Children aged eight and up want a flying toy that works without a remote control. A parent switches it on and lets go. It hovers indoors, rises when a hand comes under it and sinks when nothing is there. The product is a hand-sensing flying ball: a palm-sized ball that flies on rotors. A face will be printed on it later, so the ball must not spin in flight. It will hit walls, hands and hard floors many times a day and should fly again without repair.

This is a cheap product, sold as a gift. The maker is a toy company with its own moulding shop, toolroom and assembly lines. It buys from the usual regional suppliers of metal parts, wire goods, stampings, castings, rubber, electronics, motors, batteries and printing.

| Need | Target or limit |
|---|---|
| Volume | 300,000 a year |
| Height | 130 mm at most |
| Space swept by anything that turns | 160 mm diameter at most |
| Ball, with all that sticks out of it | 60 mm across at most |
| Flying mass | 30 g at most |
| Supply | rechargeable, 3.7 V, about 3 W in hover |
| Flight on one charge | 6 minutes |
| Lift at full power | at least 1.1 times the weight |
| Charging | within 1 hour, from a 5 V micro-USB B lead (socket mouth 6.9 x 1.85 mm) |
| Sensing | a hand or floor 150 mm below |
| Heading | slow drift allowed, no spinning |
| Falls | 0.8 m onto a hard floor, any way up |
| Use | indoors, 10 to 35 °C |
| Safety | EN 71-1 and IEC 62115; battery reached only with a tool; drive stops if a rotor is held |

The designer's answer:

**What has to be held up**

I budget 24 g against the limit of 30 g, so hover needs 0.024 x 9.81 = 0.235 N. The battery gives about 3 W, which makes large, slow rotors worth having. A 142 mm disc has an area of 0.0158 m², and its ideal hover power is 0.235^1.5 / √(2 x 1.2 x 0.0158) = 0.59 W. Small thin blades do much worse than ideal. I estimate 4.3 mN m at 3,150 rpm for both rotors together, or 1.4 W at the shafts, still to be tested. The pieces as drawn weigh 26 g, over my budget, and the changes still due bring that to about 29 g. The check at the end reckons with both.

**Keeping the ball from spinning**

One rotor is the simplest, but its 4.3 mN m turns the ball the other way. A tail fan at the edge of the swept space, 80 mm out, would have to push with 4.3 / 80 = 0.054 N. That is 23% of the weight, and it also drives the toy sideways.

Four small rotors fit the 160 mm circle at 66 mm each. Their 138 cm² is not far short of my 158 cm², so area doesn't rule them out. Four motors, a gyro and a control loop do, in a cheap toy.

I choose two rotors on one mast, turning opposite ways. A motor for each would allow steering, which nobody asked for, and a second 2.65 g motor is 11% of the mass. One motor drives both through gears. The lower rotor works in the wash of the upper one, so the upper blades get 1° less pitch to balance the torques.

**Staying upright without electronics**

Each rotor has a weighted bar, 91 mm long, that teeters 14° each way, 8.8 mm above the blades. When the ball tilts, the bar keeps its plane. Two ball links then feather the blade holder against the tilt, by up to 13.5° below and 12° above. The bars are acetal, with a brass slug in each flat weight to put mass far out.

The rod is 1.3 mm thick. A sideways push on the weight reaches acetal's 65 MPa at 65 x 0.216 / 35 = 0.4 N, after about 15 mm of bending. That is light, but under twice the toy's own weight, so a fall can crack a rod, which may then throw its weight at a child. The rods must become spring wire like the mast's, which at 1.2 mm takes 1,500 x 0.170 / 35 = 7.3 N and adds about 1 g in all. Each bar's middle needs longer sockets for it, as the lower hub leaves only 4.2 - 2.2 = 2 mm of yoke, and a pull test must show that they hold.

**Motor and gears**

A 7 x 16 mm coreless motor gives 0.75 mN m per ampere. A single 8:36 stage (4.5:1) at 85% efficiency would need 4.3 / (0.75 x 4.5 x 0.85) = 1.5 A above idle. Two stages of 3:1 make 9:1 and bring hover to about 0.8 A.

- **Needed:** 4.3 mN m in hover, 5.3 mN m at 3,500 rpm. At 29 g it is 5.2 mN m in hover and 5.7 mN m at 3,640 rpm.
- **Available:** 5.3 mN m at 1 A and 8.2 mN m at the 1.5 A limit.

Reversal costs no extra type of gear. Two identical transfer gears mesh with each other, the second upside down, and each drives its own 36-tooth gear. At the limit the pinion's teeth carry 1.07 N mm / 1.2 mm = 0.9 N, which bends their 0.43 mm roots with 6 x 0.9 x 0.63 / (1.6 x 0.43²) = 11.5 MPa. Damp nylon bears some 40 MPa when cool, but less on a hot motor shaft, so fatigue and wear need a long running test. Pinion and transfer gears are nylon, the two output gears acetal.

**A mast that springs back**

The lower rotor sits on a 2.4 mm stainless tube, the upper one on a 1.2 mm wire inside it. A sideways landing on the top loop bends the wire where it leaves the lower hub, 38 mm below. Spring-hard 301 at about 1,500 MPa takes 1,500 x 0.170 = 254 N mm, or 6.7 N at the loop. Soft wire at 300 MPa would stay bent at 1.3 N. The wire is therefore only cut and ground, which keeps its temper. Bending by about 6 mm, it still takes up only 6.7 x 0.006 / 2 = 0.02 J of a fall's 0.23 J. A soft cap on the loop, not in the model yet, must keep the rest off it.

The tube runs in a brass bush at the foot of the frame's neck and a nylon collar at its top. The wire runs in a small brass bush in the gear cover and in the top of the lower hub. The upper rotor's lift, 0.15 N at full power, goes through a brass collar on the wire to the outer gear, and from there to the neck bush's flange. End play is 0.1 mm at each face. A moulded sleeve covers the bare wire between the heads.

**Blades that give way**

Fixed blades would send every knock into the gears. Mine swing on posts 9.8 mm from the mast and are straightened by their spin. At 3,500 rpm a 0.45 g blade pulls with about 2.3 N. They are polypropylene, which bends before it breaks.

Stopped upper blades hang towards the lower bar. Flared roots limit their swing to 55° forward and 30° back, which I reckon leaves 1.9 mm at full teeter. The holders and caps are acetal, the hubs and links nylon.

**A ball split where everything comes out**

Mast, sensor tube, receiver window, charging socket and switch all lie on one vertical seam. Both ABS halves then draw straight from their moulds, with no slides. The ball is 50 mm across with a 0.92 mm wall.

A nylon frame carries the motor, which I estimate reaches 90 °C by the end of a flight at 24 g, too close to ABS's softening point. At 29 g hover takes 1 A instead of 0.8 A and heats the motor about 1.4 times as much, to some 110 °C. Whether motor and frame stand that has to be tested. The gearbox sits on a T-shaped rib in each half, so landings go to the bottom of the ball.

The motor stands 10 mm off the mast and the cell 9.5 mm off on the other side. Their moments, 2.65 x 10 and 2.3 x 9.5 g mm, differ by less than 5 g mm, or 0.2 mm in the whole toy's balance.

**Seeing the hand, feeding the motor**

An infrared emitter and a 38 kHz receiver look down. A black sleeve shuts off the emitter's sides and back, so the receiver sees only light thrown back from outside.

The bought slide switch is rated for 0.3 A, too little for the motor. It therefore feeds the controller and the gate of a transistor in series with the throttle. Off breaks the motor's circuit even if the throttle fails, and connects the cell to its charger.

The controller limits the current to 1.5 A and cuts out after 0.5 s there. Three wires from the cell and two from the motor run behind the frame to keyed plugs. No wire crosses a turning joint.

**Making 300,000 a year**

At this volume each plastic piece earns its own mould, and the shapes follow from that: draft on ribs and bores, gates hidden in a dimple or on a ridge. Bushes and thrust collar are turned from brass bar, slugs headed from brass wire, and the tape is die-cut foam. Motor, cell, screws, pins, switch, socket and connectors are bought.

The tube's knurls are cut, not raised, so that they pass the neck bush. The price is a tube held to ±0.014 mm.

**Order of assembly and repair**

1. Press bush, collar, gear pins and motor into the frame. Adhesive also holds the motor.
2. Build both heads aside. Press the lower one onto the tube.
3. Drop the tube in from above and press its gear on from below. Add the transfer gears, inner shaft and cover.
4. Push on the sleeve, slip the upper head onto the wire's flat and drive its lock screw. Only the sleeve's light push goes through the closed gearbox.
5. Stick the cell to the frame. Lay board and drive into the front shell, plug in, close with two screws.

The same two screws give access to the cell.

**Check against the brief**

| Target | Verdict |
|---|---|
| Volume | not shown: the processes suit it, but cavities, cycle times and assembly times have to be worked out, for 1.2 million links a year among others |
| Height | met, 117 mm over the loop and 120 mm with the upper bar tilted to its stop, of 130 mm |
| Swept space | met, 142 mm of 160 mm |
| Ball | met, about 51 mm over the sensor tube, of 60 mm |
| Mass | 24 g budgeted, 26 g as drawn, about 29 g with wire rods (1 g), larger cell (1.3 g), soft cap, leads and the board's small parts; to be weighed |
| Supply | 3.7 V met; about 3 W missed: 3 x (26 / 24)^1.5 = 3.4 W as drawn, and 4 W at 29 g. Where mass can come off has to be worked out, first in the shells' 8.6 g |
| 6 minutes | missed: 3.7 V x 0.075 Ah / 3.4 W = 4.9 minutes. The cell must grow to 120 mAh, for 6.7 minutes at 4 W, which a timed flight must confirm; it takes 1.6 times the volume, and its room in the ball has to be worked out |
| Lift | missed at 29 g: (3,500 / 3,150)² = 1.23 at 24 g is 1.14 at 26 g, but only 1.02 at 29 g. Full throttle must rise to 3,640 rpm, which takes 2.57 + 1.07 x 0.9 = 3.5 V at the motor; how to have that late in a flight has to be worked out |
| Charging | 75 mAh at 150 mA is half an hour, 120 mAh at 200 mA 36 minutes, for which the charger's 150 mA must be raised; taper to be tested |
| Sensing, heading, indoor temperatures | to be tested |
| Falls | missed on the top, squarely or sideways, where a fall can bend the mast, and onto the bars, whose rods yield at 0.4 N; other falls to be tested. The top loop needs a soft cap, sized by drop tests within the 13 mm left under the height limit. Wire bars must be dropped too: bending by about 5 mm, they take up 7.3 x 0.005 / 2 = 0.02 J of the fall's 0.029 x 9.81 x 0.8 = 0.23 J before they stay bent. What takes up the rest, such as soft tips on the weights, has to be worked out first |
| Safety | missed until the bar rods are changed and hold in their sockets; tool access provided; a held rotor draws up to 3.7 / 0.9 = 4.1 A, which the 1.5 A limit catches, so the cut-out should act, to be tested; standards to be tested |
| Low cost | not costed; parts, moulds and assembly have to be added up before release |

Other weak spots are the thin bar rods, the 1.9 mm between hanging blades and lower bar, which play in the joints may halve, and plugs rated at just the 1.5 A limit. The gap has to be reckoned with all play taken up, and the blades' swing cut if it closes. The plugs carry 1.5 A for only about half a second.

The model below still has acetal rods, a bare loop, the 75 mAh cell and full throttle at 3,500 rpm. All four hold up its release: the rods for the child's safety, the others for falls, flight time and lift.

design.py (build123d, millimetres) builds the pieces and their assembly, and ends with product, the parts list, where each made piece names the folder of its shop programs. Its other words: bodies: what moves as one, the first standing still; joins: how the copies of a body hold; joints: a tree, each at 0 in the pose drawn; stops: copies that meet at the end of a range; loops: pins that close a linkage; couples: gears, screws, belts and cables; cables: drawn only; order: each copy with the way it comes from, and how far; show: about six seconds of the product at work; yearly: how many are made in a year; spec: the ratings, loads, sizes and flows of such a product; drives: what moves each axis; balances: it walks, flies, swims or balances; tolerances: datums, sizes and fits that matter, by piece. Part 1 of 2:

FILE: design.py
"""Hand-sensing flying ball: one motor turns two coaxial rotors, each steadied by a weighted bar."""

import math

from build123d import *


LOWER, UPPER = 1, -1  # hand of a rotor: seen from above, the lower one turns anticlockwise
BOTH = (1, -1)
ABOVE = (Align.CENTER, Align.CENTER, Align.MIN)
BELOW = (Align.CENTER, Align.CENTER, Align.MAX)
DRAFT = 0.6  # degrees, on ribs, posts and bores
PRESS, LIGHT_PRESS = 0.05, 0.02  # interference of what a knurl, shoulder or screw also holds
KNURL_PRESS = 0.08  # by which knurls and crush ribs bite; the knurls' ridges aren't drawn
PLAY, PIVOT_PLAY = 0.1, 0.15  # of steel in moulded bores and at the gears' ends; of moulded pivots
LEAD_IN = 0.2

# Ball
BALL_R = 25
WALL = 0.92
LIP_WIDE, LIP_HIGH = 0.42, 0.9  # half lap at the seam
GATE_DIMPLE_D, GATE_DIMPLE_DEEP = 1.2, 0.1
PEG_D, PEG_OUT, POST_D, SOCKET_DEEP = 1.6, 3.2, 3.4, 10.7  # pegs locate the halves and carry the board
BOARD_PEGS = [(side * 18.6, -9.2) for side in BOTH]  # x, z from the ball's centre
SHELL_SCREWS = [(side * 20.3, 1.5) for side in BOTH]  # from the rear, through the frame's ears: the cell is reached only with a tool
SHELL_BOSS_D, WELL_D, WELL_FLOOR = 2.6, 2.5, 1
MOTOR_STOP_Y, MOTOR_STOP_GAP = -1.5, 0.2  # a rib over the motor's rim
CRADLE_X, CRADLE_NOSE, CRADLE_WIDE, CRADLE_RAMP = 3.5, 3.6, 4, 0.4  # a T rib in each shell, under the gearbox's wall, takes the landings

# Mast
COLLAR_D, COLLAR_TOP, COLLAR_SPIGOT, COLLAR_FLANGE_D, COLLAR_FLANGE = 3.7, 51, 3, 5, 0.6
TUBE_D, TUBE_WALL, TUBE_LONG = 2.4, 0.35, 47
TUBE_BAND, TUBE_SEAT_BAND = [-0.014, 0.014], [-0.025, 0.04]  # under, over: the drawn tube and its seats in gear and hub are held close, for its cut knurls don't stand proud
SHAFT_D, SHAFT_FOOT, SHAFT_LONG, SHAFT_CHAMFER = 1.2, 17.8, 88, 0.15  # spring-hard wire, which springs back from a fall
JOURNAL_D, JOURNAL_LONG, GEAR_FLATS = 0.8, 1.7, 0.9  # the inner gear passes the foot journal, is driven by two flats, and stops on their step
THRUST_D, THRUST_THICK, THRUST_PRESS = 2.4, 0.8, 0.03  # a collar above that gear bears the upper rotor's lift
FLAT_DEEP, FLAT_LONG, SLIP = 0.3, 3.5, 0.04  # the upper hub slips onto the flat, which clocks and drives it, and stops on its step
NOTCH_DEEP, NOTCH_LONG = 0.2, 1.5  # the upper hub's screw stands in it, against the lift
SLEEVE_D, SLEEVE_LONG, SLEEVE_RIDGE_D, SLEEVE_RIDGE_AT, SLEEVE_RIDGE_LONG = 2.9, 14.7, 3.25, 7.6, 1.6  # it ends 0.5 above the lower hub

# Rotor heads; heights are from the rotor's plane
ROTOR_Z = {LOWER: 66.4, UPPER: 99.3}
RISE = 8.8  # of the bar above its rotor, and the length of a link
PHASE = 27  # by which the bar leads the holder
TEETER = 14  # each way
JAW_ANGLE = 80  # of the walls that stop the blades
SWING = {LOWER: (80, 80), UPPER: (55, 30)}  # forward, back; within these an upper blade, hanging in its jaw, clears the lower bar by 1.9 at full teeter of both
HUB_D = {LOWER: 3.5, UPPER: 3.3}
HUB_FOOT = {LOWER: -4.9, UPPER: -5.3}
LOWER_HUB_TOP, HUB_BEARING, HUB_RELIEF_D = 12.4, 2.5, 1.7
UPPER_STEM_D, UPPER_STEM_TOP = 3, -1.5
TRUNNION_D, TRUNNION_END, TRUNNION_PAD = 1.8, 6.3, 1.8  # TRUNNION_PAD: from the mast to the face that they stand on
BAR_PIVOT_D, BAR_PIVOT_END, BAR_PIN_LONG = 1, 2.8, 8
LOOP_TOP, LOOP_HALF, LOOP_LEG, LOOP_EAVE, LOOP_FOOT, LOOP_BOSS_D = 17.5, 4, 1.2, 12, 4.3, 2.6  # the loop stands across the upper bar
LOOP_THICK = (2.7, 1.6)  # at its foot and at its top
LOCK_Z, LOCK_BOSS_D, LOCK_BOSS_BACK, LOCK_BOSS_FRONT = 5.25, 2.6, 2.4, 3.25
PIVOT, HOLDER_HALF, HOLDER_END_R = 9.8, 3.7, 2.25  # blade pivots from the mast
HOLDER_FLOOR, HOLDER_TOP, JAW = -1.8, 1.1, 0.65  # JAW: half the gap for the blade
WINDOW_LONG, WINDOW_WIDE = 8.6, 5.5  # for the hub
BLADE_POST_D, SCREW_BOSS_FOOT = 2.6, -2.9
CAP_SEAT, CAP_TOP = 1.55, 2.45
SLIT_LONG, SLIT_HIGH = 7.6, 0.5  # between holder and cap, half in each
BAR_ARM, STUD_ACROSS = 5.4, 3.5  # the link's ball on the bar: its lever about the pivot, and how far it stands aside
HOLDER_ARM = {LOWER: 5.6, UPPER: 6.3}  # its lever on the holder: the blades feather by 13.5 and 12 degrees
STUD_BALL_D, STUD_NECK_D, STUD_ROOT_D = 1.8, 0.9, 1.5
EYE_D, LINK_WIDE, LINK_THICK = 3.3, 1.15, 0.95
EYE_SLIT = 0.4  # lets the eye spring over its ball

# Stabilizer bars
BAR_LONG, ROD_D = 91, 1.3
WEIGHT_LONG, WEIGHT_WIDE, WEIGHT_THICK = 12.5, 5, 2.7  # flat paddles
SLUG_D, SLUG_HIGH, SLUG_AT = 3, 1.9, 42  # in the weight's underside
YOKE_END, YOKE_HALF, YOKE_HIGH, YOKE_CORNER, YOKE_NOSE, YOKE_THROAT = 4.2, 3.1, 3, 2.3, 1, 0.8
SADDLE_WIDE, SADDLE_HIGH, SADDLE_END_HIGH, SADDLE_BOSS_D = 1.8, 3.4, 2.6, 2.8

# Blades; x from the pivot, y toward the leading edge
BLADE_LONG, ROOT_R, ROOT_THICK, ROOT_END = 61, 2.2, 2 * JAW - PIVOT_PLAY, 2.7
LEADING_EDGE, LEADING_TIP, WIDEST_AT, TRAILING_WIDEST, TRAILING_TIP = 4.5, 4, 15, -9.6, -5.5
CONING = {LOWER: 1, UPPER: 0.3}  # as moulded: high enough for the bar below, low enough for the bar above
PITCH_TRIM = {LOWER: 0, UPPER: -1}  # the lower rotor works in the upper one's wash; so trimmed, their torques cancel
BLADE_ROWS = [(3.9, 0.55, 14, 28, 0.8), (30, -0.35, 13, 29, 0.72), (62, -1.6, 12, 30, 0.72)]

HOLDER_AZIMUTH = {LOWER: -30, UPPER: 22}
BAR_TILT = {LOWER: 13.4, UPPER: 4}
BLADE_SWUNG = {LOWER: (75, 42), UPPER: (52, 51)}  # forward; right blade, left blade
BLADE_DROOP = {LOWER: 0, UPPER: 1.9}  # the upper blades hang down by all the play of their jaws

# Gear train: 8:24, 24:24 to reverse, 12:36 to each shaft
MODULE, PRESSURE_ANGLE, BACKLASH = 0.3, 20, 0.06
PINION_TEETH, WHEEL_TEETH, SMALL_TEETH, OUTPUT_TEETH = 8, 24, 12, 36
SHIFT = {PINION_TEETH: 0.35, WHEEL_TEETH: 0, SMALL_TEETH: 0.3, OUTPUT_TEETH: -0.3}
ADDENDUM = {PINION_TEETH: 0.85, WHEEL_TEETH: 1, SMALL_TEETH: 0.95, OUTPUT_TEETH: 1}
GEAR_CENTRES, PINION_CENTRES, MOTOR_X = MODULE * WHEEL_TEETH, 4.88, 10
FACE, GEAR_STEP, GEAR_HUB_D, TRANSFER_HUB_D, PINION_LONG = 1.6, 2, 4.2, 2.4, 3.6
GEAR_FLOOR, GEAR_FLOOR_HOLE = 0.6, 1.5  # pinion and outer gear are pressed on until the shaft meets their floor
GEAR_PIN_D, GEAR_PIN_LONG = 1, 10
NECK_BUSH = dict(bore=TUBE_D + 0.05, d=3.5, long=3, flange_d=4.6)
FOOT_BUSH = dict(bore=JOURNAL_D + 0.1, d=2.4, long=1.2, flange_d=3.4)
BUSH_FLANGE, FOOT_FLOOR = 0.4, 0.62

# Frame and gear cover; heights are from the plate's underside, but those of the motor's sleeve and the cell's wall from its top
PLATE_Z, PLATE, GEAR_ROOM, GEAR_GAP = 26, 1, 7, 0.5  # the cover's lowest boss stands 1.2 over the board
NECK_D, NECK_TOP, NECK_WAIST = 5.8, 21.9, 11
MOTOR_SLEEVE_HIGH, MOTOR_RIBS, RIB_WIDE, RIB_PROUD, PINION_HOLE_D = 8, 4, 1, 0.35, 3.6
CELL_WALL_X, CELL_WALL_WIDE, CELL_WALL_HIGH = -6, 12, 14
BOSS_D, PIN_BOSS_HIGH, PIN_DEEP, SCREW_BOSS_HIGH = 2.9, 3, 2.1, 3.8
COVER_SCREWS = [(-1.5, 8.8), (8.2, -10.4)]
EAR_R, EAR_THICK, ARM_END, ARM_WIDE = 2.3, 1, 17.5, 3.6

# Bought parts
SCREW_D, SCREW_PITCH, SCREW_HEAD_D, SCREW_HEAD_HIGH, PILOT_D, CLEAR_D = 1.2, 0.4, 2, 0.7, 0.95, 1.3
SCREW_LONG, LOCK_SCREW_LONG = 4, 3.5  # the lock screw's tip meets the shaft well before its head meets the hub
MOTOR_D, MOTOR_LONG, MOTOR_SHAFT_D, MOTOR_SHAFT_OUT, MOTOR_NOSE_D = 7, 16, 1, 5, 2.5
CELL_THICK, CELL_HIGH, CELL_LONG, CELL_BOARD = 6, 15, 20, 3
TAPE_WIDE, TAPE_HIGH, TAPE_THICK = 12, 12, 0.5
WIRE_D, PLUG_PITCH, HEADER_HIGH, PLUG_HIGH = 0.8, 1.25, 4.2, 5.7
POLES = {"cell": 3, "motor": 2}  # the cell's third wire is its thermistor
SWITCH_LONG, SWITCH_HIGH, SWITCH_DEEP, SWITCH_TRAVEL = 8.6, 4.4, 4.5, 2
LEVER_OUT, LEVER_WIDE, LEVER_THICK = 3.5, 2, 1.5

# Board, seen from its parts' side, which looks to the rear; from the ball's centre
BOARD_R, BOARD_THICK, WING_TOP, BAY_FLOOR, BAY_SIDES = 23.6, 0.8, -1.8, -9.2, (-14, 8.1)  # the bay keeps 1 or more off the gearbox
EMITTER_AT, EMITTER_D, EMITTER_LONG, EMITTER_LEGS, EMITTER_LEAD, EMITTER_PAD = (13.4, -11.6), 3, 5.2, 2.4, 0.4, (1, 1.8)  # its legs lie on pads
SENSOR_SLEEVE_D, SENSOR_SLEEVE_LONG, SENSOR_SLANT = 4.5, 9, 38
SENSOR_SLEEVE_BACK, SENSOR_SLEEVE_STEP_AT, SENSOR_SLEEVE_STEP = 0.8, 4, 0.1  # the shut back keeps the emitter's light out of the ball
RECEIVER_AT = (6.3, -18.6)
USB_ANGLE, USB_R, USB_EDGE = -7, 20.5, 2.7  # from straight down; the board ends where the socket's lip begins
SWITCH_ANGLE, SWITCH_R = -39, 19.75
CELL_HEADER_AT, MOTOR_HEADER_AT = (18.9, -4.9), (-17.4, -4.9)
LEAD_PITCH, LEAD_HOLE = 2.54, 0.9
SWITCH_PINS, SWITCH_LEGS, SWITCH_LEG_HOLE = (-2, 0, 2), 4.1, 1.5
USB_PEGS, USB_PEG_HOLE, USB_LEGS, USB_LEG_SLOT = (2.5, 1.4625), 0.85, (3.5, -1.2375), (1.3, 0.6)
HEADER_HOLE = 0.5
USB_PORT, SWITCH_PORT, RECEIVER_PORT = (8.2, 3.1), (5, 3.5), (4.2, 6.4)  # wide, and deep from the seam


def sin(angle):
    return math.sin(math.radians(angle))


def cos(angle):
    return math.cos(math.radians(angle))


def polar(r, angle):
    return Vector(r * cos(angle), r * sin(angle))


def bearing(start, end):
    return math.degrees(math.atan2(end.Y - start.Y, end.X - start.X))


def drafted(r, high):
    """The radius that a drafted post has left at its top."""
    return r - high * sin(DRAFT)


INSIDE_R = BALL_R - WALL
MAST_AT, MOTOR_AT = Vector(0, 0), Vector(MOTOR_X, 0)
FIRST_ANGLE = -math.degrees(math.acos((GEAR_CENTRES**2 + MOTOR_X**2 - PINION_CENTRES**2) / (2 * GEAR_CENTRES * MOTOR_X)))
GEAR_PINS = [polar(GEAR_CENTRES, FIRST_ANGLE), polar(GEAR_CENTRES, FIRST_ANGLE - 60)]  # an equilateral triangle with the mast
TRAIN_Z = PLATE_Z - GEAR_ROOM / 2
GEAR_HUB_LONG = GEAR_ROOM / 2 - BUSH_FLANGE - 1.5 * PLAY
GEAR_HUB_OUT = GEAR_HUB_LONG + PLAY / 2 - GEAR_STEP - FACE / 2
STUD_ALONG = {hand: (BAR_ARM - arm * sin(PHASE)) / cos(PHASE) for hand, arm in HOLDER_ARM.items()}  # seen square to a level bar, the links stand upright
YOKE_WINDOW = (HUB_D[LOWER] / 2 + YOKE_HIGH / 2 * sin(TEETER)) / cos(TEETER)  # its ends meet the hub at full teeter
SADDLE_SAG = (SADDLE_HIGH - SADDLE_END_HIGH) / 2
SADDLE_R = (YOKE_END**2 + SADDLE_SAG**2) / (2 * SADDLE_SAG)
SADDLE_CENTRE = SADDLE_R - SADDLE_HIGH / 2
SILL = RISE + SADDLE_CENTRE * cos(TEETER) - math.sqrt(SADDLE_R**2 - (SADDLE_CENTRE * sin(TEETER) - HUB_D[UPPER] / 2) ** 2)  # the upper bar's stop
LOCK_SEAT = SHAFT_D / 2 - NOTCH_DEEP + LOCK_SCREW_LONG
NOTCH_AT = ROTOR_Z[UPPER] + LOCK_Z - SHAFT_FOOT
FLAT_AT = SHAFT_LONG - FLAT_LONG
THRUST_AT = TRAIN_Z - PLAY / 2 - THRUST_THICK - SHAFT_FOOT
SHAFT_FOOT_PROFILE = [((JOURNAL_D - LEAD_IN) / 2, 0), (JOURNAL_D / 2, LEAD_IN / 2), (JOURNAL_D / 2, JOURNAL_LONG), (SHAFT_D / 2, JOURNAL_LONG + 1.5 * LEAD_IN)]  # r, z; the cone leads collar and gear on
TUBE_FOOT = TRAIN_Z + PLAY / 2 + GEAR_FLOOR
SLEEVE_FOOT = ROTOR_Z[UPPER] + HUB_FOOT[UPPER] - SLEEVE_LONG
EMITTER_RISE = EMITTER_LEAD / 2
BOARD_PLANE = Plane((0, -BOARD_THICK, 0), x_dir=(-1, 0, 0), z_dir=(0, 1, 0))  # in the ball
ON_BOARD = {
    "emitter": Pos(*EMITTER_AT, BOARD_THICK),
    "receiver": Pos(*RECEIVER_AT, BOARD_THICK),
    "usb": Rot(0, 0, USB_ANGLE) * Pos(0, -USB_R, BOARD_THICK),
    "switch": Rot(0, 0, SWITCH_ANGLE) * Pos(0, -SWITCH_R, BOARD_THICK),
    "cell": Pos(*CELL_HEADER_AT, BOARD_THICK),
    "motor": Pos(*MOTOR_HEADER_AT, BOARD_THICK),
}


# ---------------------------------------------------------------- ball


def seam(y=0):
    """A plane parallel to the seam with x to the right and y up; it looks to the front."""
    return Plane.XZ.offset(-y)


def ports():
    """The openings along the seam: mast, sensor tube, receiver window, charging socket and switch."""
    through = 4.5
    with BuildPart() as openings:
        with Locations((0, 0, BALL_R)):
            Cylinder(COLLAR_D / 2 + PLAY / 2, through)
        for angle, x, (wide, deep) in ((USB_ANGLE, 0, USB_PORT), (SWITCH_ANGLE, 0, SWITCH_PORT), (0, -RECEIVER_AT[0], RECEIVER_PORT)):
            with BuildSketch(Rot(0, angle, 0) * Pos(0, 0, -BALL_R - 1)):
                with Locations((x, deep / 2)):
                    Trapezoid(wide, deep, 89)
            extrude(amount=through)
        with BuildSketch(Plane.XY.offset(-BALL_R)):
            with Locations((-EMITTER_AT[0], EMITTER_RISE / 2)):
                SlotCenterToCenter(EMITTER_RISE, SENSOR_SLEEVE_D + PLAY, rotation=90)
        extrude(amount=BALL_R / 3)
    return openings.part


def dome(side):
    """A half shell with its half of the lap; side is -1 at the front and 1 at the rear."""
    lap_r, lap_high = (INSIDE_R + LIP_WIDE, LIP_HIGH) if side < 0 else (INSIDE_R + LIP_WIDE + PLAY, LIP_HIGH + PLAY)
    with BuildPart() as shell:
        with BuildSketch():
            Circle(BALL_R)
            Circle(INSIDE_R, mode=Mode.SUBTRACT)
            Rectangle(BALL_R + 1, BALL_R + 1, align=(Align.MIN, Align.MAX if side < 0 else Align.MIN), mode=Mode.INTERSECT)
            with Locations((lap_r, 0)):
                Rectangle(LIP_WIDE if side < 0 else WALL, lap_high, align=(Align.MAX, Align.MIN), mode=Mode.ADD if side < 0 else Mode.SUBTRACT)
        revolve(axis=Axis.Y)
        with Locations(seam(side * BALL_R)):  # hides the gate's scar
            Cylinder(GATE_DIMPLE_D / 2, 2 * GATE_DIMPLE_DEEP, mode=Mode.SUBTRACT)
    return shell.part


def cradle(side):
    """A shelf for the gearbox, on a web that stands on the ball's bottom; its nose keeps clear of the board's parts and leads."""
    top = PLATE_Z - GEAR_ROOM - PLATE - PLAY - BALL_R
    with BuildPart() as rib:
        for wide, high in ((CRADLE_WIDE, WALL), (WALL, BALL_R + top)):
            with BuildSketch(seam(side * CRADLE_NOSE)):
                with Locations((side * CRADLE_X, top)):
                    Rectangle(wide, high, align=(Align.CENTER, Align.MAX))
            extrude(amount=-side * (BALL_R - CRADLE_NOSE), taper=-DRAFT)
        with BuildSketch(Plane.YZ.offset(side * CRADLE_X)):  # the gearbox slides on over this ramp
            with Locations((side * CRADLE_NOSE, top)):
                Polygon((0, -CRADLE_RAMP), (side * 3 * CRADLE_RAMP, CRADLE_RAMP / 2), (0, CRADLE_RAMP / 2), align=None)
        extrude(amount=CRADLE_WIDE, both=True, mode=Mode.SUBTRACT)
    return rib.part


def make_front_shell():
    with BuildPart() as shell:
        for spots, d, shoulder, out in ((SHELL_SCREWS, SHELL_BOSS_D, EAR_THICK / 2, EAR_THICK / 2), (BOARD_PEGS, PEG_D, BOARD_THICK, PEG_OUT)):
            with Locations(seam(-shoulder)), Locations(*spots):
                Cone(d / 2, d / 2 + BALL_R * sin(DRAFT), BALL_R, align=ABOVE)
                Cylinder(d / 2, shoulder + out - 1.5 * LEAD_IN, align=BELOW)
                with Locations((0, 0, 1.5 * LEAD_IN - shoulder - out)):
                    Cone(d / 2 - LEAD_IN, d / 2, 1.5 * LEAD_IN, align=BELOW)
            with BuildSketch(seam(-shoulder)):  # fins: the shoulder for ear or board
                with Locations(*spots):
                    Rectangle(WALL, d + POST_D - PEG_D)
            extrude(amount=BALL_R * 0.6, taper=-DRAFT)
        with Locations(seam(EAR_THICK / 2)), Locations(*SHELL_SCREWS):  # pilot holes, which run on to core the bosses
            Cylinder(PILOT_D / 2, SCREW_LONG, align=ABOVE, mode=Mode.SUBTRACT)
            Cone(SCREW_D / 2, PILOT_D / 2, LEAD_IN, align=ABOVE, mode=Mode.SUBTRACT)
            with Locations((0, 0, SCREW_LONG)):
                Cone(PILOT_D / 2, drafted(PILOT_D / 2, SOCKET_DEEP - SCREW_LONG), SOCKET_DEEP - SCREW_LONG, align=ABOVE, mode=Mode.SUBTRACT)
        with BuildSketch(seam(MOTOR_STOP_Y)):
            with Locations((MOTOR_X, PLATE_Z + PLATE + MOTOR_LONG + MOTOR_STOP_GAP - BALL_R)):
                Rectangle(WALL, BALL_R / 4, align=(Align.CENTER, Align.MIN))
        extrude(amount=BALL_R * 0.6, taper=-DRAFT)
        with BuildSketch(seam(-BOARD_THICK)):  # backs the board where the charging plug pushes
            with Locations((0, -BOARD_R)):
                Rectangle(WALL, 4)
        extrude(amount=BALL_R / 2, taper=-DRAFT)
        add(cradle(-1))
        Sphere(BALL_R - WALL / 2, rotation=(90, 0, 0), mode=Mode.INTERSECT)
        add(dome(-1))
        with BuildSketch(seam()):  # the lip stops short of the two round ports
            for at, d in (((0, BALL_R), COLLAR_D), ((-EMITTER_AT[0], -BALL_R * 0.8), SENSOR_SLEEVE_D)):
                with Locations(at):
                    Rectangle(d + 3 * PLAY, BALL_R / 3)
        extrude(amount=-LIP_HIGH, mode=Mode.SUBTRACT)
        add(ports(), mode=Mode.SUBTRACT)
    return shell.part


def screw_wells():
    """The wells in the rear shell, each with a floor for its screw's head."""
    with BuildPart() as wells:
        with Locations(seam(EAR_THICK / 2 + WELL_FLOOR)), Locations(*SHELL_SCREWS):
            Cone(WELL_D / 2 + BALL_R * sin(DRAFT), WELL_D / 2, BALL_R, align=BELOW)
            Cylinder(CLEAR_D / 2, WELL_FLOOR, align=ABOVE)
    return wells.part


def make_rear_shell():
    post_r, bore, grip = WELL_D / 2 + WALL, (PEG_D + PLAY) / 2, PEG_OUT + LEAD_IN
    with BuildPart() as shell:
        with Locations(seam(EAR_THICK / 2)), Locations(*SHELL_SCREWS):
            Cone(post_r + BALL_R * sin(DRAFT), post_r, BALL_R, align=BELOW)
        with Locations(seam()), Locations(*BOARD_PEGS):  # sockets for the pegs; their mouths hold the board down
            Cone(POST_D / 2 + BALL_R * sin(DRAFT), POST_D / 2, BALL_R, align=BELOW)
            Cylinder(bore, grip, align=BELOW, mode=Mode.SUBTRACT)
            Cone(bore, bore + LEAD_IN, LEAD_IN, align=BELOW, mode=Mode.SUBTRACT)
            with Locations((0, 0, -grip)):
                Cone(drafted(bore, SOCKET_DEEP - grip), bore, SOCKET_DEEP - grip, align=BELOW, mode=Mode.SUBTRACT)
        add(cradle(1))
        Sphere(INSIDE_R + LIP_WIDE / 2, rotation=(90, 0, 0), mode=Mode.INTERSECT)
        add(dome(1))
        add(screw_wells(), mode=Mode.SUBTRACT)
        add(ports(), mode=Mode.SUBTRACT)
    return shell.part


# ---------------------------------------------------------------- frame and gear train


def tip_r(teeth):
    return MODULE * (teeth / 2 + SHIFT[teeth] + ADDENDUM[teeth])


def gear_outline(teeth):
    """Involute teeth, the first on +x."""
    pitch_r = MODULE * teeth / 2
    base_r, root_r = pitch_r * cos(PRESSURE_ANGLE), pitch_r - MODULE * (1.25 - SHIFT[teeth])
    involute = lambda r: math.tan(a := math.acos(min(base_r / r, 1))) - a
    thick = MODULE * (math.pi / 2 + 2 * SHIFT[teeth] * sin(PRESSURE_ANGLE) / cos(PRESSURE_ANGLE)) - BACKLASH / 2
    half = lambda r: math.degrees(thick / (2 * pitch_r) + involute(pitch_r) - involute(r))
    flank = [root_r, (max(root_r, base_r) + tip_r(teeth)) / 2 - MODULE / 3, tip_r(teeth)]
    with BuildSketch() as outline:
        with BuildLine():
            for k in range(teeth):
                at = 360 * k / teeth
                rising, falling = ([polar(r, at + side * half(r)) for r in flank] for side in (-1, 1))
                ThreePointArc(*rising)
                Line(rising[-1], falling[-1])
                ThreePointArc(*falling)
                Line(falling[0], polar(root_r, at + 360 / teeth - half(root_r)))
        make_face()
    return outline.sketch


def bore_with_lead_in(d, low, high):
    """A through bore along z, chamfered at both mouths."""
    r, c = d / 2, LEAD_IN / 2
    with BuildPart() as bore:
        with BuildSketch(Plane.XZ):
            Polygon((0, low), (r + c, low), (r, low + c), (r, high - c), (r + c, high), (0, high), align=None)
        revolve(axis=Axis.Z)
    return bore.part


def blind_seat(d, deep):
    """A press seat from z = 0 upward, chamfered at its mouth."""
    with BuildPart() as seat:
        Cylinder(d / 2, deep, align=ABOVE)
        Cone(d / 2 + LEAD_IN / 2, d / 2, LEAD_IN, align=ABOVE)
    return seat.part


def make_pinion():
    with BuildPart() as pinion:
        extrude(gear_outline(PINION_TEETH), PINION_LONG)
        add(blind_seat(MOTOR_SHAFT_D - PRESS, PINION_LONG - GEAR_FLOOR), mode=Mode.SUBTRACT)
    return pinion.part


def make_transfer_gear():
    end = GEAR_ROOM / 2 - PLAY
    with BuildPart() as gear:
        extrude(gear_outline(WHEEL_TEETH), FACE / 2, both=True)
        extrude(gear_outline(SMALL_TEETH), end - 3 * PLAY)
        Cylinder(TRANSFER_HUB_D / 2, 2 * end)
        add(bore_with_lead_in(GEAR_PIN_D + PLAY, -end, end), mode=Mode.SUBTRACT)
    return gear.part


def output_gear(hub_long):
    """The hub starts on z = 0, at the end that faces its bush."""
    with BuildPart() as gear:
        with BuildSketch(Plane.XY.offset(GEAR_HUB_OUT)):
            add(gear_outline(OUTPUT_TEETH))
        extrude(amount=FACE)
        Cylinder(GEAR_HUB_D / 2, hub_long, align=ABOVE)
    return gear.part


def make_outer_gear():
    with BuildPart() as gear:  # the thrust collar runs on the floor's outer face
        add(output_gear(GEAR_HUB_LONG))
        add(blind_seat(TUBE_D - KNURL_PRESS, GEAR_HUB_LONG - GEAR_FLOOR), mode=Mode.SUBTRACT)
        Hole(GEAR_FLOOR_HOLE / 2)
    return gear.part


def make_inner_gear():
    """A light press is enough: the flats carry the torque, and the gear is shut in between collar and foot bush."""
    long, across = GEAR_HUB_LONG - THRUST_THICK, GEAR_FLATS - LIGHT_PRESS
    with BuildPart() as seat:
        add(bore_with_lead_in(SHAFT_D - LIGHT_PRESS, 0, long))
        with BuildSketch(Plane.YZ):  # the flats, with their lead-in
            half = [(across / 2, 0), (across / 2, long - LEAD_IN), (across / 2 + LEAD_IN / 4, long)]
            Polygon(*half, *[(-y, z) for y, z in reversed(half)], align=None)
        extrude(amount=SHAFT_D, both=True, mode=Mode.INTERSECT)
    with BuildPart() as gear:
        add(output_gear(long))
        add(seat.part, mode=Mode.SUBTRACT)
    return gear.part


def gearbox_outline(margin):
    """A belt round the gears, this far outside their tips."""
    wheels = [(MAST_AT, OUTPUT_TEETH), (GEAR_PINS[1], WHEEL_TEETH), (GEAR_PINS[0], WHEEL_TEETH), (MOTOR_AT, PINION_TEETH)]
    circles = [(at, tip_r(teeth) + margin) for at, teeth in wheels]
    pairs = list(zip(circles, circles[1:] + circles[:1]))
    normals = [bearing(a, b) - math.degrees(math.acos((ra - rb) / (b - a).length)) for (a, ra), (b, rb) in pairs]
    with BuildSketch() as outline:
        with BuildLine():
            for k, ((a, ra), (b, rb)) in enumerate(pairs):
                CenterArc(a, ra, normals[k - 1], (normals[k] - normals[k - 1]) % 360)
                Line(a + polar(ra, normals[k]), b + polar(rb, normals[k]))
        make_face()
    return outline.sketch


def flange_outline():
    """The joint face of frame and cover, with a lug for each screw."""
    with BuildSketch() as outline:
        add(gearbox_outline(GEAR_GAP + WALL))
        for x, y in COVER_SCREWS:
            with Locations((x, y)):
                Circle(BOSS_D / 2 + 0.1)
                Rectangle(3, BOSS_D + 0.2, rotation=bearing(Vector(x, y), MAST_AT), align=(Align.MIN, Align.CENTER))
    return outline.sketch


def make_frame():
    sleeve_r, ear_z = MOTOR_D / 2 + RIB_PROUD + WALL + 2 * PLAY, BALL_R + SHELL_SCREWS[0][1] - PLATE_Z
    with BuildPart() as frame:
        with BuildSketch():
            add(flange_outline())
            Polygon((-ARM_END, -ARM_WIDE / 2), (0, -ARM_WIDE * 1.6), (ARM_END, -ARM_WIDE / 2), (ARM_END, ARM_WIDE / 2), (0, ARM_WIDE * 1.6), (-ARM_END, ARM_WIDE / 2), align=None)
            with Locations(MOTOR_AT):
                Circle(sleeve_r)
            with Locations((CELL_WALL_X, 0)):  # a footing under the whole of the cell's wall
                Rectangle(-CELL_WALL_X, CELL_WALL_WIDE, align=(Align.MIN, Align.CENTER))
        extrude(amount=PLATE)
        with BuildSketch(seam()):  # ears, clamped between the shells
            for x, _ in SHELL_SCREWS:
                with Locations((x, ear_z)):
                    Circle(EAR_R)
                    with Locations((-math.copysign(EAR_R, x), 0)):
                        Trapezoid(2 * EAR_R, 2 * EAR_R, 80, rotation=math.copysign(90, x))
                    Circle((SHELL_BOSS_D + PLAY) / 2, mode=Mode.SUBTRACT)
        extrude(amount=EAR_THICK / 2, both=True)
        top = Plane.XY.offset(PLATE)
        with Locations(top):
            Cone(NECK_D / 2, drafted(NECK_D / 2, NECK_TOP), NECK_TOP - PLATE, align=ABOVE)
            with Locations(MOTOR_AT):
                Cone(sleeve_r, drafted(sleeve_r, MOTOR_SLEEVE_HIGH), MOTOR_SLEEVE_HIGH, align=ABOVE)
            for spots, high in ((GEAR_PINS, PIN_BOSS_HIGH), (COVER_SCREWS, SCREW_BOSS_HIGH)):
                with Locations(*spots):
                    Cone(BOSS_D / 2, drafted(BOSS_D / 2, high), high - PLATE, align=ABOVE)
        rib = WALL + 2 * CELL_WALL_HIGH * sin(DRAFT)
        for x, long, wide, high in ((CELL_WALL_X + rib / 2, rib, CELL_WALL_WIDE, CELL_WALL_HIGH), (CELL_WALL_X / 2, -CELL_WALL_X - rib, rib, CELL_WALL_HIGH - 2), (MOTOR_X / 2, MOTOR_X, rib, MOTOR_SLEEVE_HIGH - 1)):
            with BuildSketch(top):
                with Locations((x, 0)):
                    Rectangle(long, wide)
            extrude(amount=high, taper=DRAFT)
        foot_r, top_r = (NECK_BUSH["d"] - PRESS) / 2, (COLLAR_D - PRESS) / 2
        with BuildSketch(Plane.XZ):  # the neck's bore, with seats for bush and collar
            Polygon((0, 0), (foot_r + LEAD_IN, 0), (foot_r, LEAD_IN), (foot_r, NECK_BUSH["long"]), (drafted(foot_r, NECK_WAIST), NECK_WAIST), (top_r, NECK_TOP - COLLAR_SPIGOT), (top_r, NECK_TOP - LEAD_IN), (top_r + LEAD_IN, NECK_TOP), (0, NECK_TOP), align=None)
        revolve(axis=Axis.Z, mode=Mode.SUBTRACT)
        with Locations(MOTOR_AT):
            seat_r = (MOTOR_D - KNURL_PRESS) / 2
            Hole(PINION_HOLE_D / 2)
            with Locations((0, 0, PLATE)):  # straight ribs centre the motor; the channels between them take the glue
                Cone(seat_r + RIB_PROUD, seat_r + RIB_PROUD + PLAY, MOTOR_SLEEVE_HIGH, align=ABOVE, mode=Mode.SUBTRACT)
                with PolarLocations(seat_r, MOTOR_RIBS, 45):
                    Box(WALL, RIB_WIDE, MOTOR_SLEEVE_HIGH, align=ABOVE)
                Cylinder(seat_r, MOTOR_SLEEVE_HIGH, align=ABOVE, mode=Mode.SUBTRACT)
            with Locations((0, 0, PLATE + MOTOR_SLEEVE_HIGH)):
                Cone(seat_r, seat_r + RIB_PROUD, 0.6, align=BELOW, mode=Mode.SUBTRACT)
        with Locations(*GEAR_PINS):
            Cylinder((GEAR_PIN_D - LIGHT_PRESS) / 2, PIN_DEEP, align=ABOVE, mode=Mode.SUBTRACT)
            Cone(GEAR_PIN_D / 2 + LEAD_IN / 2, (GEAR_PIN_D - LIGHT_PRESS) / 2, LEAD_IN, align=ABOVE, mode=Mode.SUBTRACT)
        with Locations(*COVER_SCREWS):
            Hole(PILOT_D / 2)
    return frame.part


def make_gear_cover():
    with BuildPart() as cover:
        extrude(gearbox_outline(GEAR_GAP + WALL), -GEAR_ROOM - PLATE, taper=DRAFT)
        extrude(flange_outline(), -PLATE)
        extrude(gearbox_outline(GEAR_GAP), -GEAR_ROOM, taper=DRAFT, mode=Mode.SUBTRACT)
        with Locations((0, 0, -GEAR_ROOM)):  # the seat's floor takes a knock on the mast's top
            bush_r, deep = (FOOT_BUSH["d"] - PRESS) / 2, FOOT_BUSH["long"] + 2 * PLAY
            Cylinder(FOOT_BUSH["d"] / 2 + WALL, deep + FOOT_FLOOR, align=BELOW)
            Cylinder(bush_r, deep, align=BELOW, mode=Mode.SUBTRACT)
            Cone(bush_r, bush_r + LEAD_IN, LEAD_IN, align=BELOW, mode=Mode.SUBTRACT)
        with Locations((0, 0, -GEAR_ROOM)), Locations(*GEAR_PINS):  # blind seats, which keep the pins in
            seat_r = (GEAR_PIN_D + PLAY / 2) / 2
            Cylinder(BOSS_D / 2, PLATE + WALL, align=BELOW)
            Cylinder(seat_r, PLATE, align=BELOW, mode=Mode.SUBTRACT)
            Cone(seat_r, seat_r + LEAD_IN, LEAD_IN, align=BELOW, mode=Mode.SUBTRACT)
        with Locations(*COVER_SCREWS):
            Hole(CLEAR_D / 2)
    return cover.part


def flanged_bush(bore, d, long, flange_d):
    """The flange lies under z = 0 and is the gears' thrust face."""
    with BuildPart() as bush:
        Cylinder(d / 2, long, align=ABOVE)
        chamfer(bush.edges().group_by(Axis.Z)[-1], LEAD_IN)
        Cylinder(flange_d / 2, BUSH_FLANGE, align=BELOW)
        Hole(bore / 2)
    return bush.part


def make_neck_bush():
    return flanged_bush(**NECK_BUSH)


def make_foot_bush():
    return flanged_bush(**FOOT_BUSH)


def make_mast_collar():
    top = COLLAR_TOP - PLATE_Z - NECK_TOP
    with BuildPart() as collar:
        with Locations((0, 0, -COLLAR_SPIGOT)):
            Cylinder(COLLAR_D / 2, COLLAR_SPIGOT + top, align=ABOVE)
        chamfer(collar.edges().filter_by(GeomType.CIRCLE), LEAD_IN * 0.75)
        Cylinder(COLLAR_FLANGE_D / 2, COLLAR_FLANGE, align=ABOVE)
        add(bore_with_lead_in(TUBE_D + PLAY, -COLLAR_SPIGOT, top), mode=Mode.SUBTRACT)
    return collar.part


def make_outer_shaft():
    with BuildPart() as tube:  # the knurls under gear and hub are cut, not raised, so that they pass the bush
        Cylinder(TUBE_D / 2, TUBE_LONG, align=ABOVE)
        chamfer(tube.edges().filter_by(GeomType.CIRCLE), SHAFT_CHAMFER)
        Hole(TUBE_D / 2 - TUBE_WALL)
    return tube.part


def make_inner_shaft():
    with BuildPart() as shaft:
        with BuildSketch(Plane.XZ):
            Polygon((0, 0), *SHAFT_FOOT_PROFILE, (SHAFT_D / 2, SHAFT_LONG - SHAFT_CHAMFER), (SHAFT_D / 2 - SHAFT_CHAMFER, SHAFT_LONG), (0, SHAFT_LONG), align=None)
        revolve(axis=Axis.Z)
        with GridLocations(0, GEAR_FLATS + SHAFT_D, 1, 2):
            Box(SHAFT_D, SHAFT_D, THRUST_AT, align=ABOVE, mode=Mode.SUBTRACT)
        with Locations((0, NOTCH_DEEP - SHAFT_D / 2, NOTCH_AT)):
            Box(SHAFT_D, SHAFT_D, NOTCH_LONG, align=(Align.CENTER, Align.MAX, Align.CENTER), mode=Mode.SUBTRACT)
        with Locations((0, SHAFT_D / 2 - FLAT_DEEP, FLAT_AT)):
            Box(SHAFT_D, SHAFT_D, FLAT_LONG, align=(Align.CENTER, Align.MIN, Align.MIN), mode=Mode.SUBTRACT)
    return shaft.part


def make_thrust_collar():
    """It is pressed onto the round wire just above the flats, and the inner gear backs it."""
    with BuildPart() as collar:
        Cylinder(THRUST_D / 2, THRUST_THICK, align=ABOVE)
        add(bore_with_lead_in(SHAFT_D - THRUST_PRESS, 0, THRUST_THICK), mode=Mode.SUBTRACT)
    return collar.part


def make_mast_sleeve():
    """It grips the shaft only within its ridge, so that the upper hub pushes it home with a finger's force."""
    r, grip_r = SLEEVE_D / 2, (SHAFT_D - LIGHT_PRESS) / 2
    low, high = (SLEEVE_RIDGE_AT + side * SLEEVE_RIDGE_LONG / 2 for side in (-1, 1))
    flare = low * sin(DRAFT)
    with BuildPart() as sleeve:
        with BuildSketch(Plane.XZ):
            outside = [(r, 0), (r + flare, low), (SLEEVE_RIDGE_D / 2, SLEEVE_RIDGE_AT), (r + flare, high), (r, SLEEVE_LONG - LEAD_IN), (r - LEAD_IN, SLEEVE_LONG)]
            bore = [(grip_r + flare, SLEEVE_LONG), (grip_r, high), (grip_r, low), (grip_r + flare, LEAD_IN), (grip_r + LEAD_IN, 0)]
            Polygon(*outside, *bore, align=None)
        revolve(axis=Axis.Z)
    return sleeve.part


# ---------------------------------------------------------------- rotor heads


def trunnions(hand):
    """The hub's two arms, on which the holder rocks. They lie askew to the mould's pull along y: ball ends, which centre the holder, and a pad at their root let them draw."""
    with BuildPart() as arms:
        with BuildSketch():
            SlotOverall(2 * TRUNNION_END, TRUNNION_D, rotation=-hand * PHASE)
            split(bisect_by=Plane.XZ.rotated((0, 0, -hand * PHASE)))
        revolve(axis=Axis((0, 0, 0), polar(1, -hand * PHASE)))
        Box(2 * TRUNNION_PAD, 2 * TRUNNION_PAD * sin(PHASE) / cos(PHASE), TRUNNION_D + PLAY)
    return arms.part


def make_lower_hub():
    """x lies along the bar."""
    foot = HUB_FOOT[LOWER]
    with BuildPart() as hub:
        with Locations((0, 0, foot)):
            Cylinder(HUB_D[LOWER] / 2, LOWER_HUB_TOP - foot, align=ABOVE)
        add(trunnions(LOWER))
        with Locations((0, 0, RISE)):
            Cylinder(BAR_PIVOT_D / 2, 2 * BAR_PIVOT_END, rotation=(90, 0, 0))
        add(lower_hub_bore(), mode=Mode.SUBTRACT)
    return hub.part


def lower_hub_bore():
    """The tube's seat and shoulder, a relief, and the upper bearing of the inner shaft."""
    foot, seat, bearing_foot = HUB_FOOT[LOWER], TUBE_FOOT + TUBE_LONG - ROTOR_Z[LOWER], LOWER_HUB_TOP - HUB_BEARING
    seat_r, run_r = (TUBE_D - KNURL_PRESS) / 2, (SHAFT_D + PLAY) / 2
    with BuildPart() as bore:
        with BuildSketch(Plane.XZ):
            Polygon((0, foot), (seat_r + LEAD_IN, foot), (seat_r, foot + 2 * LEAD_IN), (seat_r, seat), (HUB_RELIEF_D / 2, seat), (run_r, bearing_foot), (run_r, LOWER_HUB_TOP), (0, LOWER_HUB_TOP), align=None)
        revolve(axis=Axis.Z)
    return bore.part


def loop_opening():
    """The gabled opening of the loop, seen along the bar."""
    half, top = LOOP_HALF - LOOP_LEG, LOOP_TOP - 1.2 * LOOP_LEG
    with BuildSketch(Plane.YZ) as opening:
        Polygon((-half, SILL), (half, SILL), (half, LOOP_EAVE - 0.3), (0, top + 0.35), (-half, LOOP_EAVE - 0.3), align=None)
        fillet(opening.vertices(), 0.4)
    return opening.sketch


def make_upper_hub():
    """x lies along the bar, which runs through the loop."""
    foot, r = HUB_FOOT[UPPER], HUB_D[UPPER] / 2
    with BuildPart() as hub:
        with BuildSketch(Plane.YZ) as loop:
            half = [(r - 0.5, LOOP_FOOT), (LOOP_HALF, SILL), (LOOP_HALF, LOOP_EAVE)]
            Polygon(*half, (0, LOOP_TOP + 0.9), *[(-y, z) for y, z in reversed(half)], align=None)
            fillet(loop.vertices().filter_by_position(Axis.Y, SILL - 1, LOOP_TOP + 1), 1.1)
        extrude(amount=LOOP_THICK[0], both=True)
        sections = []
        for z, thick in zip((LOOP_FOOT - 1, LOOP_TOP + 1), LOOP_THICK):
            with BuildSketch(Plane.XY.offset(z), mode=Mode.PRIVATE) as section:
                Ellipse(1.6 * LOOP_HALF, thick / 2, rotation=90)
            sections.append(section.sketch.face())
        loft(sections, ruled=True, mode=Mode.INTERSECT)
        fillet([e for e in hub.edges() if e.center().Z > SILL and abs(e.center().X) > 0.3], 0.4)
        with BuildSketch(Plane.XZ):
            Polygon((0, foot), (UPPER_STEM_D / 2 - 0.3, foot), (UPPER_STEM_D / 2, foot + 0.3), (UPPER_STEM_D / 2, UPPER_STEM_TOP), (r, UPPER_STEM_TOP + 0.3), (r, SILL), (0, SILL), align=None)
        revolve(axis=Axis.Z)
        add(trunnions(UPPER))
        with Locations((0, 0, RISE)):
            Cylinder(LOOP_BOSS_D / 2, BAR_PIN_LONG + 0.1, rotation=(90, 0, 0))
        with Locations(Location((0, LOCK_BOSS_BACK, LOCK_Z), (90, 0, 0))):  # the screw's head stays clear of it
            Cylinder(LOCK_BOSS_D / 2, LOCK_BOSS_BACK + LOCK_BOSS_FRONT, align=ABOVE)
        extrude(loop_opening(), LOOP_THICK[0], both=True, mode=Mode.SUBTRACT)
        add(upper_hub_bore(), mode=Mode.SUBTRACT)
        with Locations((0, 0, RISE)):
            Cylinder((BAR_PIVOT_D - LIGHT_PRESS) / 2, 2 * BAR_PIN_LONG, rotation=(90, 0, 0), mode=Mode.SUBTRACT)
        with Locations(Location((0, 0, LOCK_Z), (90, 0, 0))):
            Cylinder(PILOT_D / 2, LOCK_SEAT, align=ABOVE, mode=Mode.SUBTRACT)
    return hub.part


def upper_hub_bore():
    """Round below and flatted above."""
    foot, r = HUB_FOOT[UPPER], (SHAFT_D + SLIP) / 2
    with BuildPart() as bore:
        with BuildSketch(Plane.XZ):
            Polygon((0, foot), (r + LEAD_IN, foot), (r, foot + 2 * LEAD_IN), (r, SILL), (0, SILL), align=None)
        revolve(axis=Axis.Z)
        with Locations((0, SHAFT_D / 2 - FLAT_DEEP, SHAFT_FOOT + FLAT_AT - ROTOR_Z[UPPER])):
            Box(2 * SHAFT_D, SHAFT_D, 2 * FLAT_LONG, align=(Align.CENTER, Align.MIN, Align.MIN), mode=Mode.SUBTRACT)
    return bore.part


def ball_stud(long):
    """The ball lies on the origin, its stem runs this far along -y."""
    neck, root = STUD_NECK_D / 2, STUD_ROOT_D / 2
    with BuildPart() as stud:
        with BuildSketch():
            Circle(STUD_BALL_D / 2)
            Polygon((0, 0), (0, -long), (root, -long), (root, -2), (neck, -1.3), (neck, 0), align=None)
            split(bisect_by=Plane.YZ)
        revolve(axis=Axis.Y)
    return stud.part


def holder_outline():
    """A lens with round ends at the blade pivots, and the window for the hub."""
    side_r = (PIVOT**2 + HOLDER_HALF**2 - HOLDER_END_R**2) / (2 * (HOLDER_HALF - HOLDER_END_R))
    x, y, _ = Vector(PIVOT, 0) + Vector(PIVOT, side_r - HOLDER_HALF).normalized() * HOLDER_END_R
    with BuildSketch() as outline:
        with BuildLine():
            for side in BOTH:
                ThreePointArc((x, side * y), (0, side * HOLDER_HALF), (-x, side * y))
                ThreePointArc((side * x, y), (side * (PIVOT + HOLDER_END_R), 0), (side * x, -y))
        make_face()
        SlotOverall(WINDOW_LONG, WINDOW_WIDE, mode=Mode.SUBTRACT)
    return outline.sketch


def holder_pockets():
    """What is open to the top: the trunnions' seats, and the jaws, whose walls stop the blades' swing."""
    seat_r, high = (TRUNNION_D + PIVOT_PLAY) / 2, HOLDER_TOP + JAW
    touch = polar(ROOT_R, JAW_ANGLE + 90)
    far = touch + polar(5, JAW_ANGLE)
    with BuildPart() as pockets:
        with BuildSketch(Plane.XY.offset(-JAW)):
            with PolarLocations(PIVOT, 2):
                Polygon((touch.X, -touch.Y), (far.X, -far.Y), (4, 0), (far.X, far.Y), (touch.X, touch.Y), align=None)
                Circle(ROOT_R + 0.15)
        extrude(amount=high)
        with BuildSketch(Plane.YZ):
            Circle(seat_r)
            Rectangle(2 * seat_r, HOLDER_TOP, align=(Align.CENTER, Align.MIN))
        extrude(amount=TRUNNION_END + PLAY, both=True)
    return pockets.part


def holder(hand):
    with BuildPart() as grip:
        with BuildSketch(Plane.XY.offset(HOLDER_FLOOR)):
            add(holder_outline())
        extrude(amount=HOLDER_TOP - HOLDER_FLOOR)
        fillet(grip.faces().sort_by(Axis.Z)[0].outer_wire().edges(), 0.35)
        add(holder_pockets(), mode=Mode.SUBTRACT)
        with Locations((0, 0, HOLDER_TOP)):
            Box(SLIT_LONG, 2 * HOLDER_HALF + 1, SLIT_HIGH, mode=Mode.SUBTRACT)
        with PolarLocations(PIVOT, 2):
            Cylinder(BLADE_POST_D / 2, 2 * JAW)
            with Locations((0, 0, SCREW_BOSS_FOOT)):
                Cylinder(BLADE_POST_D / 2, HOLDER_FLOOR - SCREW_BOSS_FOOT, align=ABOVE)
            Hole(PILOT_D / 2)
        with PolarLocations(0, 2), Locations(Location((STUD_ALONG[hand], hand * HOLDER_ARM[hand], 0), (0, 0, 90 - 90 * hand))):
            add(ball_stud(HOLDER_ARM[hand] - WINDOW_WIDE / 2 - 0.2))
    return grip.part


def make_lower_holder():
    return holder(LOWER)


def make_upper_holder():
    return holder(UPPER)


def make_holder_cap():
    end, step, slit_end, slit_top = PIVOT + HOLDER_END_R + 1, PIVOT - 1.6, SLIT_LONG / 2, HOLDER_TOP + SLIT_HIGH / 2
    seat_edge = PIVOT - SCREW_HEAD_D / 2 - 0.1
    with BuildPart() as cap:
        extrude(holder_outline(), CAP_TOP)
        with BuildSketch(Plane.XZ):
            Polygon((0, slit_top), (slit_end, slit_top), (slit_end, HOLDER_TOP), (step, HOLDER_TOP), (step, JAW), (end, JAW), (end, CAP_SEAT), (seat_edge, CAP_SEAT), (step, CAP_TOP - 0.35), (slit_end + 1, CAP_TOP), (0, CAP_TOP), align=None)
            mirror(about=Plane.YZ)
        extrude(amount=HOLDER_HALF + 1, both=True, mode=Mode.INTERSECT)
        with PolarLocations(WINDOW_LONG / 2 + 0.1, 2), Locations((0, 0, HOLDER_TOP)):  # tongues that shut the trunnions' seats
            Box(TRUNNION_END - WINDOW_LONG / 2 - PLAY, TRUNNION_D, HOLDER_TOP - (TRUNNION_D + PIVOT_PLAY) / 2, align=(Align.MIN, Align.CENTER, Align.MAX))
        with PolarLocations(PIVOT, 2):
            Hole(CLEAR_D / 2)
    return cap.part

def make_link():
    with BuildPart() as link:
        with BuildSketch() as outline:
            with Locations((0, 0), (0, RISE)):
                Circle(EYE_D / 2)
            Rectangle(LINK_WIDE, RISE, align=(Align.CENTER, Align.MIN))
            fillet(outline.vertices().filter_by(lambda v: abs(abs(v.X) - LINK_WIDE / 2) < 0.01), 1.2)
            with Locations((0, 0), (0, RISE)):
                Rectangle(EYE_D, EYE_SLIT, align=(Align.MIN, Align.CENTER), mode=Mode.SUBTRACT)
        extrude(amount=LINK_THICK / 2, both=True)
        with Locations((0, 0), (0, RISE)):  # sockets, which snap over the balls
            Sphere(STUD_BALL_D / 2 + 0.03, mode=Mode.SUBTRACT)
    return link.part


def bar_arms(hand):
    """Rods, weights and ball studs, which both bars have."""
    with BuildPart() as arm:
        with BuildSketch():
            with Locations(((BAR_LONG - WEIGHT_LONG) / 2, 0)):
                SlotOverall(WEIGHT_LONG, WEIGHT_WIDE)
        extrude(amount=WEIGHT_THICK / 2, both=True)
        fillet(arm.edges().filter_by(Plane.XY), 0.35)
        neck = BAR_LONG / 2 - WEIGHT_LONG
        with BuildSketch():
            Polygon((YOKE_END - 0.5, 0), (neck + 1, 0), (neck + 1, ROD_D * 0.75), (neck, ROD_D * 0.75), (neck - 0.6, ROD_D / 2), (YOKE_END - 0.5, ROD_D / 2), align=None)
        revolve(axis=Axis.X)
        with Locations((SLUG_AT, 0, -WEIGHT_THICK / 2)):
            Cylinder((SLUG_D - KNURL_PRESS) / 2, SLUG_HIGH, align=ABOVE, mode=Mode.SUBTRACT)
        with Locations(Location((BAR_ARM, hand * STUD_ACROSS, 0), (0, 0, hand * (90 - PHASE) - 90))):
            add(ball_stud(STUD_ACROSS / cos(PHASE) - 0.3))
    with BuildPart() as arms:
        with PolarLocations(0, 2):
            add(arm.part)
    return arms.part


def yoke_seats():
    """Keyholes, open downward, that snap onto the lower hub's trunnions."""
    with BuildPart() as seats:
        with BuildSketch(Plane.XZ):
            Circle((BAR_PIVOT_D + PIVOT_PLAY) / 2)
            half = [(YOKE_THROAT / 2, 0), (YOKE_THROAT / 2, -0.6), (BAR_PIVOT_D * 0.7, -YOKE_HIGH / 2)]
            Polygon(*[(-x, z) for x, z in half], *reversed(half), align=None)
        extrude(amount=YOKE_HALF, both=True)
    return seats.part


def make_lower_bar():
    with BuildPart() as bar:
        with BuildSketch() as yoke:
            half = [(YOKE_CORNER, -YOKE_HALF), (YOKE_END, -YOKE_NOSE), (YOKE_END, YOKE_NOSE), (YOKE_CORNER, YOKE_HALF)]
            Polygon(*half, *[(-x, -y) for x, y in half], align=None)
            fillet(yoke.vertices(), 0.8)
            RectangleRounded(2 * YOKE_WINDOW, HUB_D[LOWER] + 2 * PIVOT_PLAY, 1.1, mode=Mode.SUBTRACT)
        extrude(amount=YOKE_HIGH / 2, both=True)
        add(bar_arms(LOWER))
        add(yoke_seats(), mode=Mode.SUBTRACT)
    return bar.part


def make_upper_bar():
    with BuildPart() as bar:
        with BuildSketch(Plane.XZ) as saddle:
            Rectangle(2 * YOKE_END, 2 * SADDLE_HIGH)
            for side in BOTH:
                with Locations((0, side * SADDLE_CENTRE)):
                    Circle(SADDLE_R, mode=Mode.INTERSECT)
            fillet(saddle.vertices().filter_by(lambda v: abs(v.X) > YOKE_END - 0.01), 0.5)
        extrude(amount=SADDLE_WIDE / 2, both=True)
        Cylinder(SADDLE_BOSS_D / 2, 2 * (LOOP_HALF - LOOP_LEG - PLAY), rotation=(90, 0, 0))
        add(bar_arms(UPPER))
        Cylinder((BAR_PIVOT_D + PIVOT_PLAY) / 2, 2 * LOOP_HALF, rotation=(90, 0, 0), mode=Mode.SUBTRACT)
    return bar.part


def make_slug():
    with BuildPart() as slug:  # knurled all round
        Cylinder(SLUG_D / 2, SLUG_HIGH, align=ABOVE)
        chamfer(slug.edges().filter_by(GeomType.CIRCLE), LEAD_IN)
    return slug.part


def blade_sheet(hand, under=0):
    """The cambered sheet that a blade is cut from; with under, what lies between its middle surface and a flat that far below the root's mid-plane."""
    spans = (TRAILING_WIDEST - 4, 0, LEADING_EDGE + 4)
    sections = []
    for x, high, pitch, camber_r, thick in [(ROOT_END, 0, 0, 0, ROOT_THICK), *BLADE_ROWS]:
        def camber(off):
            if not camber_r:
                return [(hand * y, off) for y in spans]
            angle = pitch + PITCH_TRIM[hand]
            centre = Vector(camber_r * sin(angle), high + x * sin(CONING[hand]) - camber_r * cos(angle))
            return [(hand * y, centre.Y + math.sqrt((camber_r + off) ** 2 - (y - centre.X) ** 2)) for y in spans]

        top = camber(0 if under else thick / 2)
        bottom = [(hand * y, -under) for y in spans] if under else camber(-thick / 2)
        with BuildSketch(Plane.YZ.offset(x), mode=Mode.PRIVATE) as section:
            with BuildLine():
                for points, curved in ((top, camber_r), (bottom, camber_r and not under)):
                    ThreePointArc(*points) if curved else Line(points[0], points[-1])
                Line(top[0], bottom[0])
                Line(top[-1], bottom[-1])
            make_face()
        sections.append(section.sketch.face())
    with BuildPart() as sheet:
        extrude(sections[0], ROOT_END + ROOT_R + 4, dir=(-1, 0, 0))
        loft(sections[:2], ruled=True)
        loft(sections[1:])
    return sheet.part


def blade(hand):
    at = lambda x, y: (x, hand * y)
    shoulder = BLADE_ROWS[0][0]
    front, back = (JAW_ANGLE - swing for swing in SWING[hand])  # the root's flanks flare by what the swing falls short of the jaw
    front_foot, back_foot = polar(ROOT_R, 90 + front), polar(ROOT_R, -90 - back)
    front_heel, back_heel = front_foot + polar(ROOT_END, front), back_foot + polar(ROOT_END, -back)
    front_flank, back_flank = ([at(p.X, p.Y) for p in flank] for flank in ((front_foot, front_heel), (back_heel, back_foot)))
    with BuildPart() as wing:  # the outline runs from the root along the leading edge, round the tip and back
        with BuildSketch():
            with BuildLine():
                ThreePointArc(back_flank[-1], at(-ROOT_R, 0), front_flank[0])
                Polyline(*front_flank, at(shoulder, LEADING_EDGE), at(BLADE_LONG - 9, LEADING_TIP))
                Bezier(at(BLADE_LONG - 9, LEADING_TIP), at(BLADE_LONG - 2.5, LEADING_TIP - 0.05), at(BLADE_LONG, 1), at(BLADE_LONG, TRAILING_TIP + 1.5))
                Bezier(at(BLADE_LONG, TRAILING_TIP + 1.5), at(BLADE_LONG, TRAILING_TIP), at(BLADE_LONG - 1.5, TRAILING_TIP - 0.15))
                Line(at(BLADE_LONG - 1.5, TRAILING_TIP - 0.15), at(WIDEST_AT + 2, TRAILING_WIDEST))
                Bezier(at(WIDEST_AT + 2, TRAILING_WIDEST), at(WIDEST_AT - 6, TRAILING_WIDEST - 0.85), at(WIDEST_AT - 3, -ROOT_R), at(shoulder + 1, -ROOT_R))
                Polyline(at(shoulder + 1, -ROOT_R), *back_flank)
            make_face()
            Circle((BLADE_POST_D + 2 * PLAY) / 2, mode=Mode.SUBTRACT)
        extrude(amount=BLADE_LONG / 4, both=True)
        add(blade_sheet(hand), mode=Mode.INTERSECT)
    return wing.part


def make_lower_blade():
    return blade(LOWER)


def make_upper_blade():
    return blade(UPPER)


# ---------------------------------------------------------------- board and electrics


def board_outline():
    """A crescent with a bay for the gearbox, a notch for the sensor tube, and a flat for the socket."""
    left, right = BAY_SIDES
    with BuildSketch() as outline:
        Circle(BOARD_R)
        with Locations((0, WING_TOP)):
            Rectangle(3 * BOARD_R, BOARD_R * 2, align=(Align.CENTER, Align.MIN), mode=Mode.SUBTRACT)
        with Locations((left, BAY_FLOOR)):
            Rectangle(right - left, BOARD_R, align=Align.MIN, mode=Mode.SUBTRACT)
        with Locations((EMITTER_AT[0] - SENSOR_SLEEVE_D / 2 - 0.25, EMITTER_AT[1] - EMITTER_LEGS + SENSOR_SLEEVE_BACK + PLAY)):
            Rectangle(BOARD_R, BOARD_R, align=(Align.MIN, Align.MAX), mode=Mode.SUBTRACT)
        with Locations(Rot(0, 0, USB_ANGLE + 180) * Pos(0, USB_R + USB_EDGE)):
            Rectangle(BOARD_R, BOARD_R, align=(Align.CENTER, Align.MIN), mode=Mode.SUBTRACT)
        fillet(outline.vertices(), 0.6)
    return outline.sketch


def pin_row(lead):
    return [(k - (POLES[lead] - 1) / 2) * PLUG_PITCH for k in range(POLES[lead])]


def make_board():
    holes = [
        ("receiver", [(k * LEAD_PITCH, 0) for k in (-1, 0, 1)], LEAD_HOLE),
        ("switch", [(x, 0) for x in SWITCH_PINS], LEAD_HOLE),
        ("switch", [(side * SWITCH_LEGS, 0) for side in BOTH], SWITCH_LEG_HOLE),
        ("usb", [(side * USB_PEGS[0], USB_PEGS[1]) for side in BOTH], USB_PEG_HOLE),
        *[(lead, [(x, 0) for x in pin_row(lead)], HEADER_HOLE) for lead in POLES],
    ]
    with BuildPart() as board:
        extrude(board_outline(), BOARD_THICK)
        with Locations(*BOARD_PEGS):
            Hole((PEG_D + PLAY) / 2)
        for part, spots, d in holes:
            with Locations(ON_BOARD[part]), Locations(*spots):
                Hole(d / 2)
        with BuildSketch(Plane(ON_BOARD["usb"])):
            with Locations(*[(side * USB_LEGS[0], USB_LEGS[1]) for side in BOTH]):
                SlotOverall(*USB_LEG_SLOT, rotation=90)
        extrude(amount=-BOARD_THICK, mode=Mode.SUBTRACT)
    return board.part
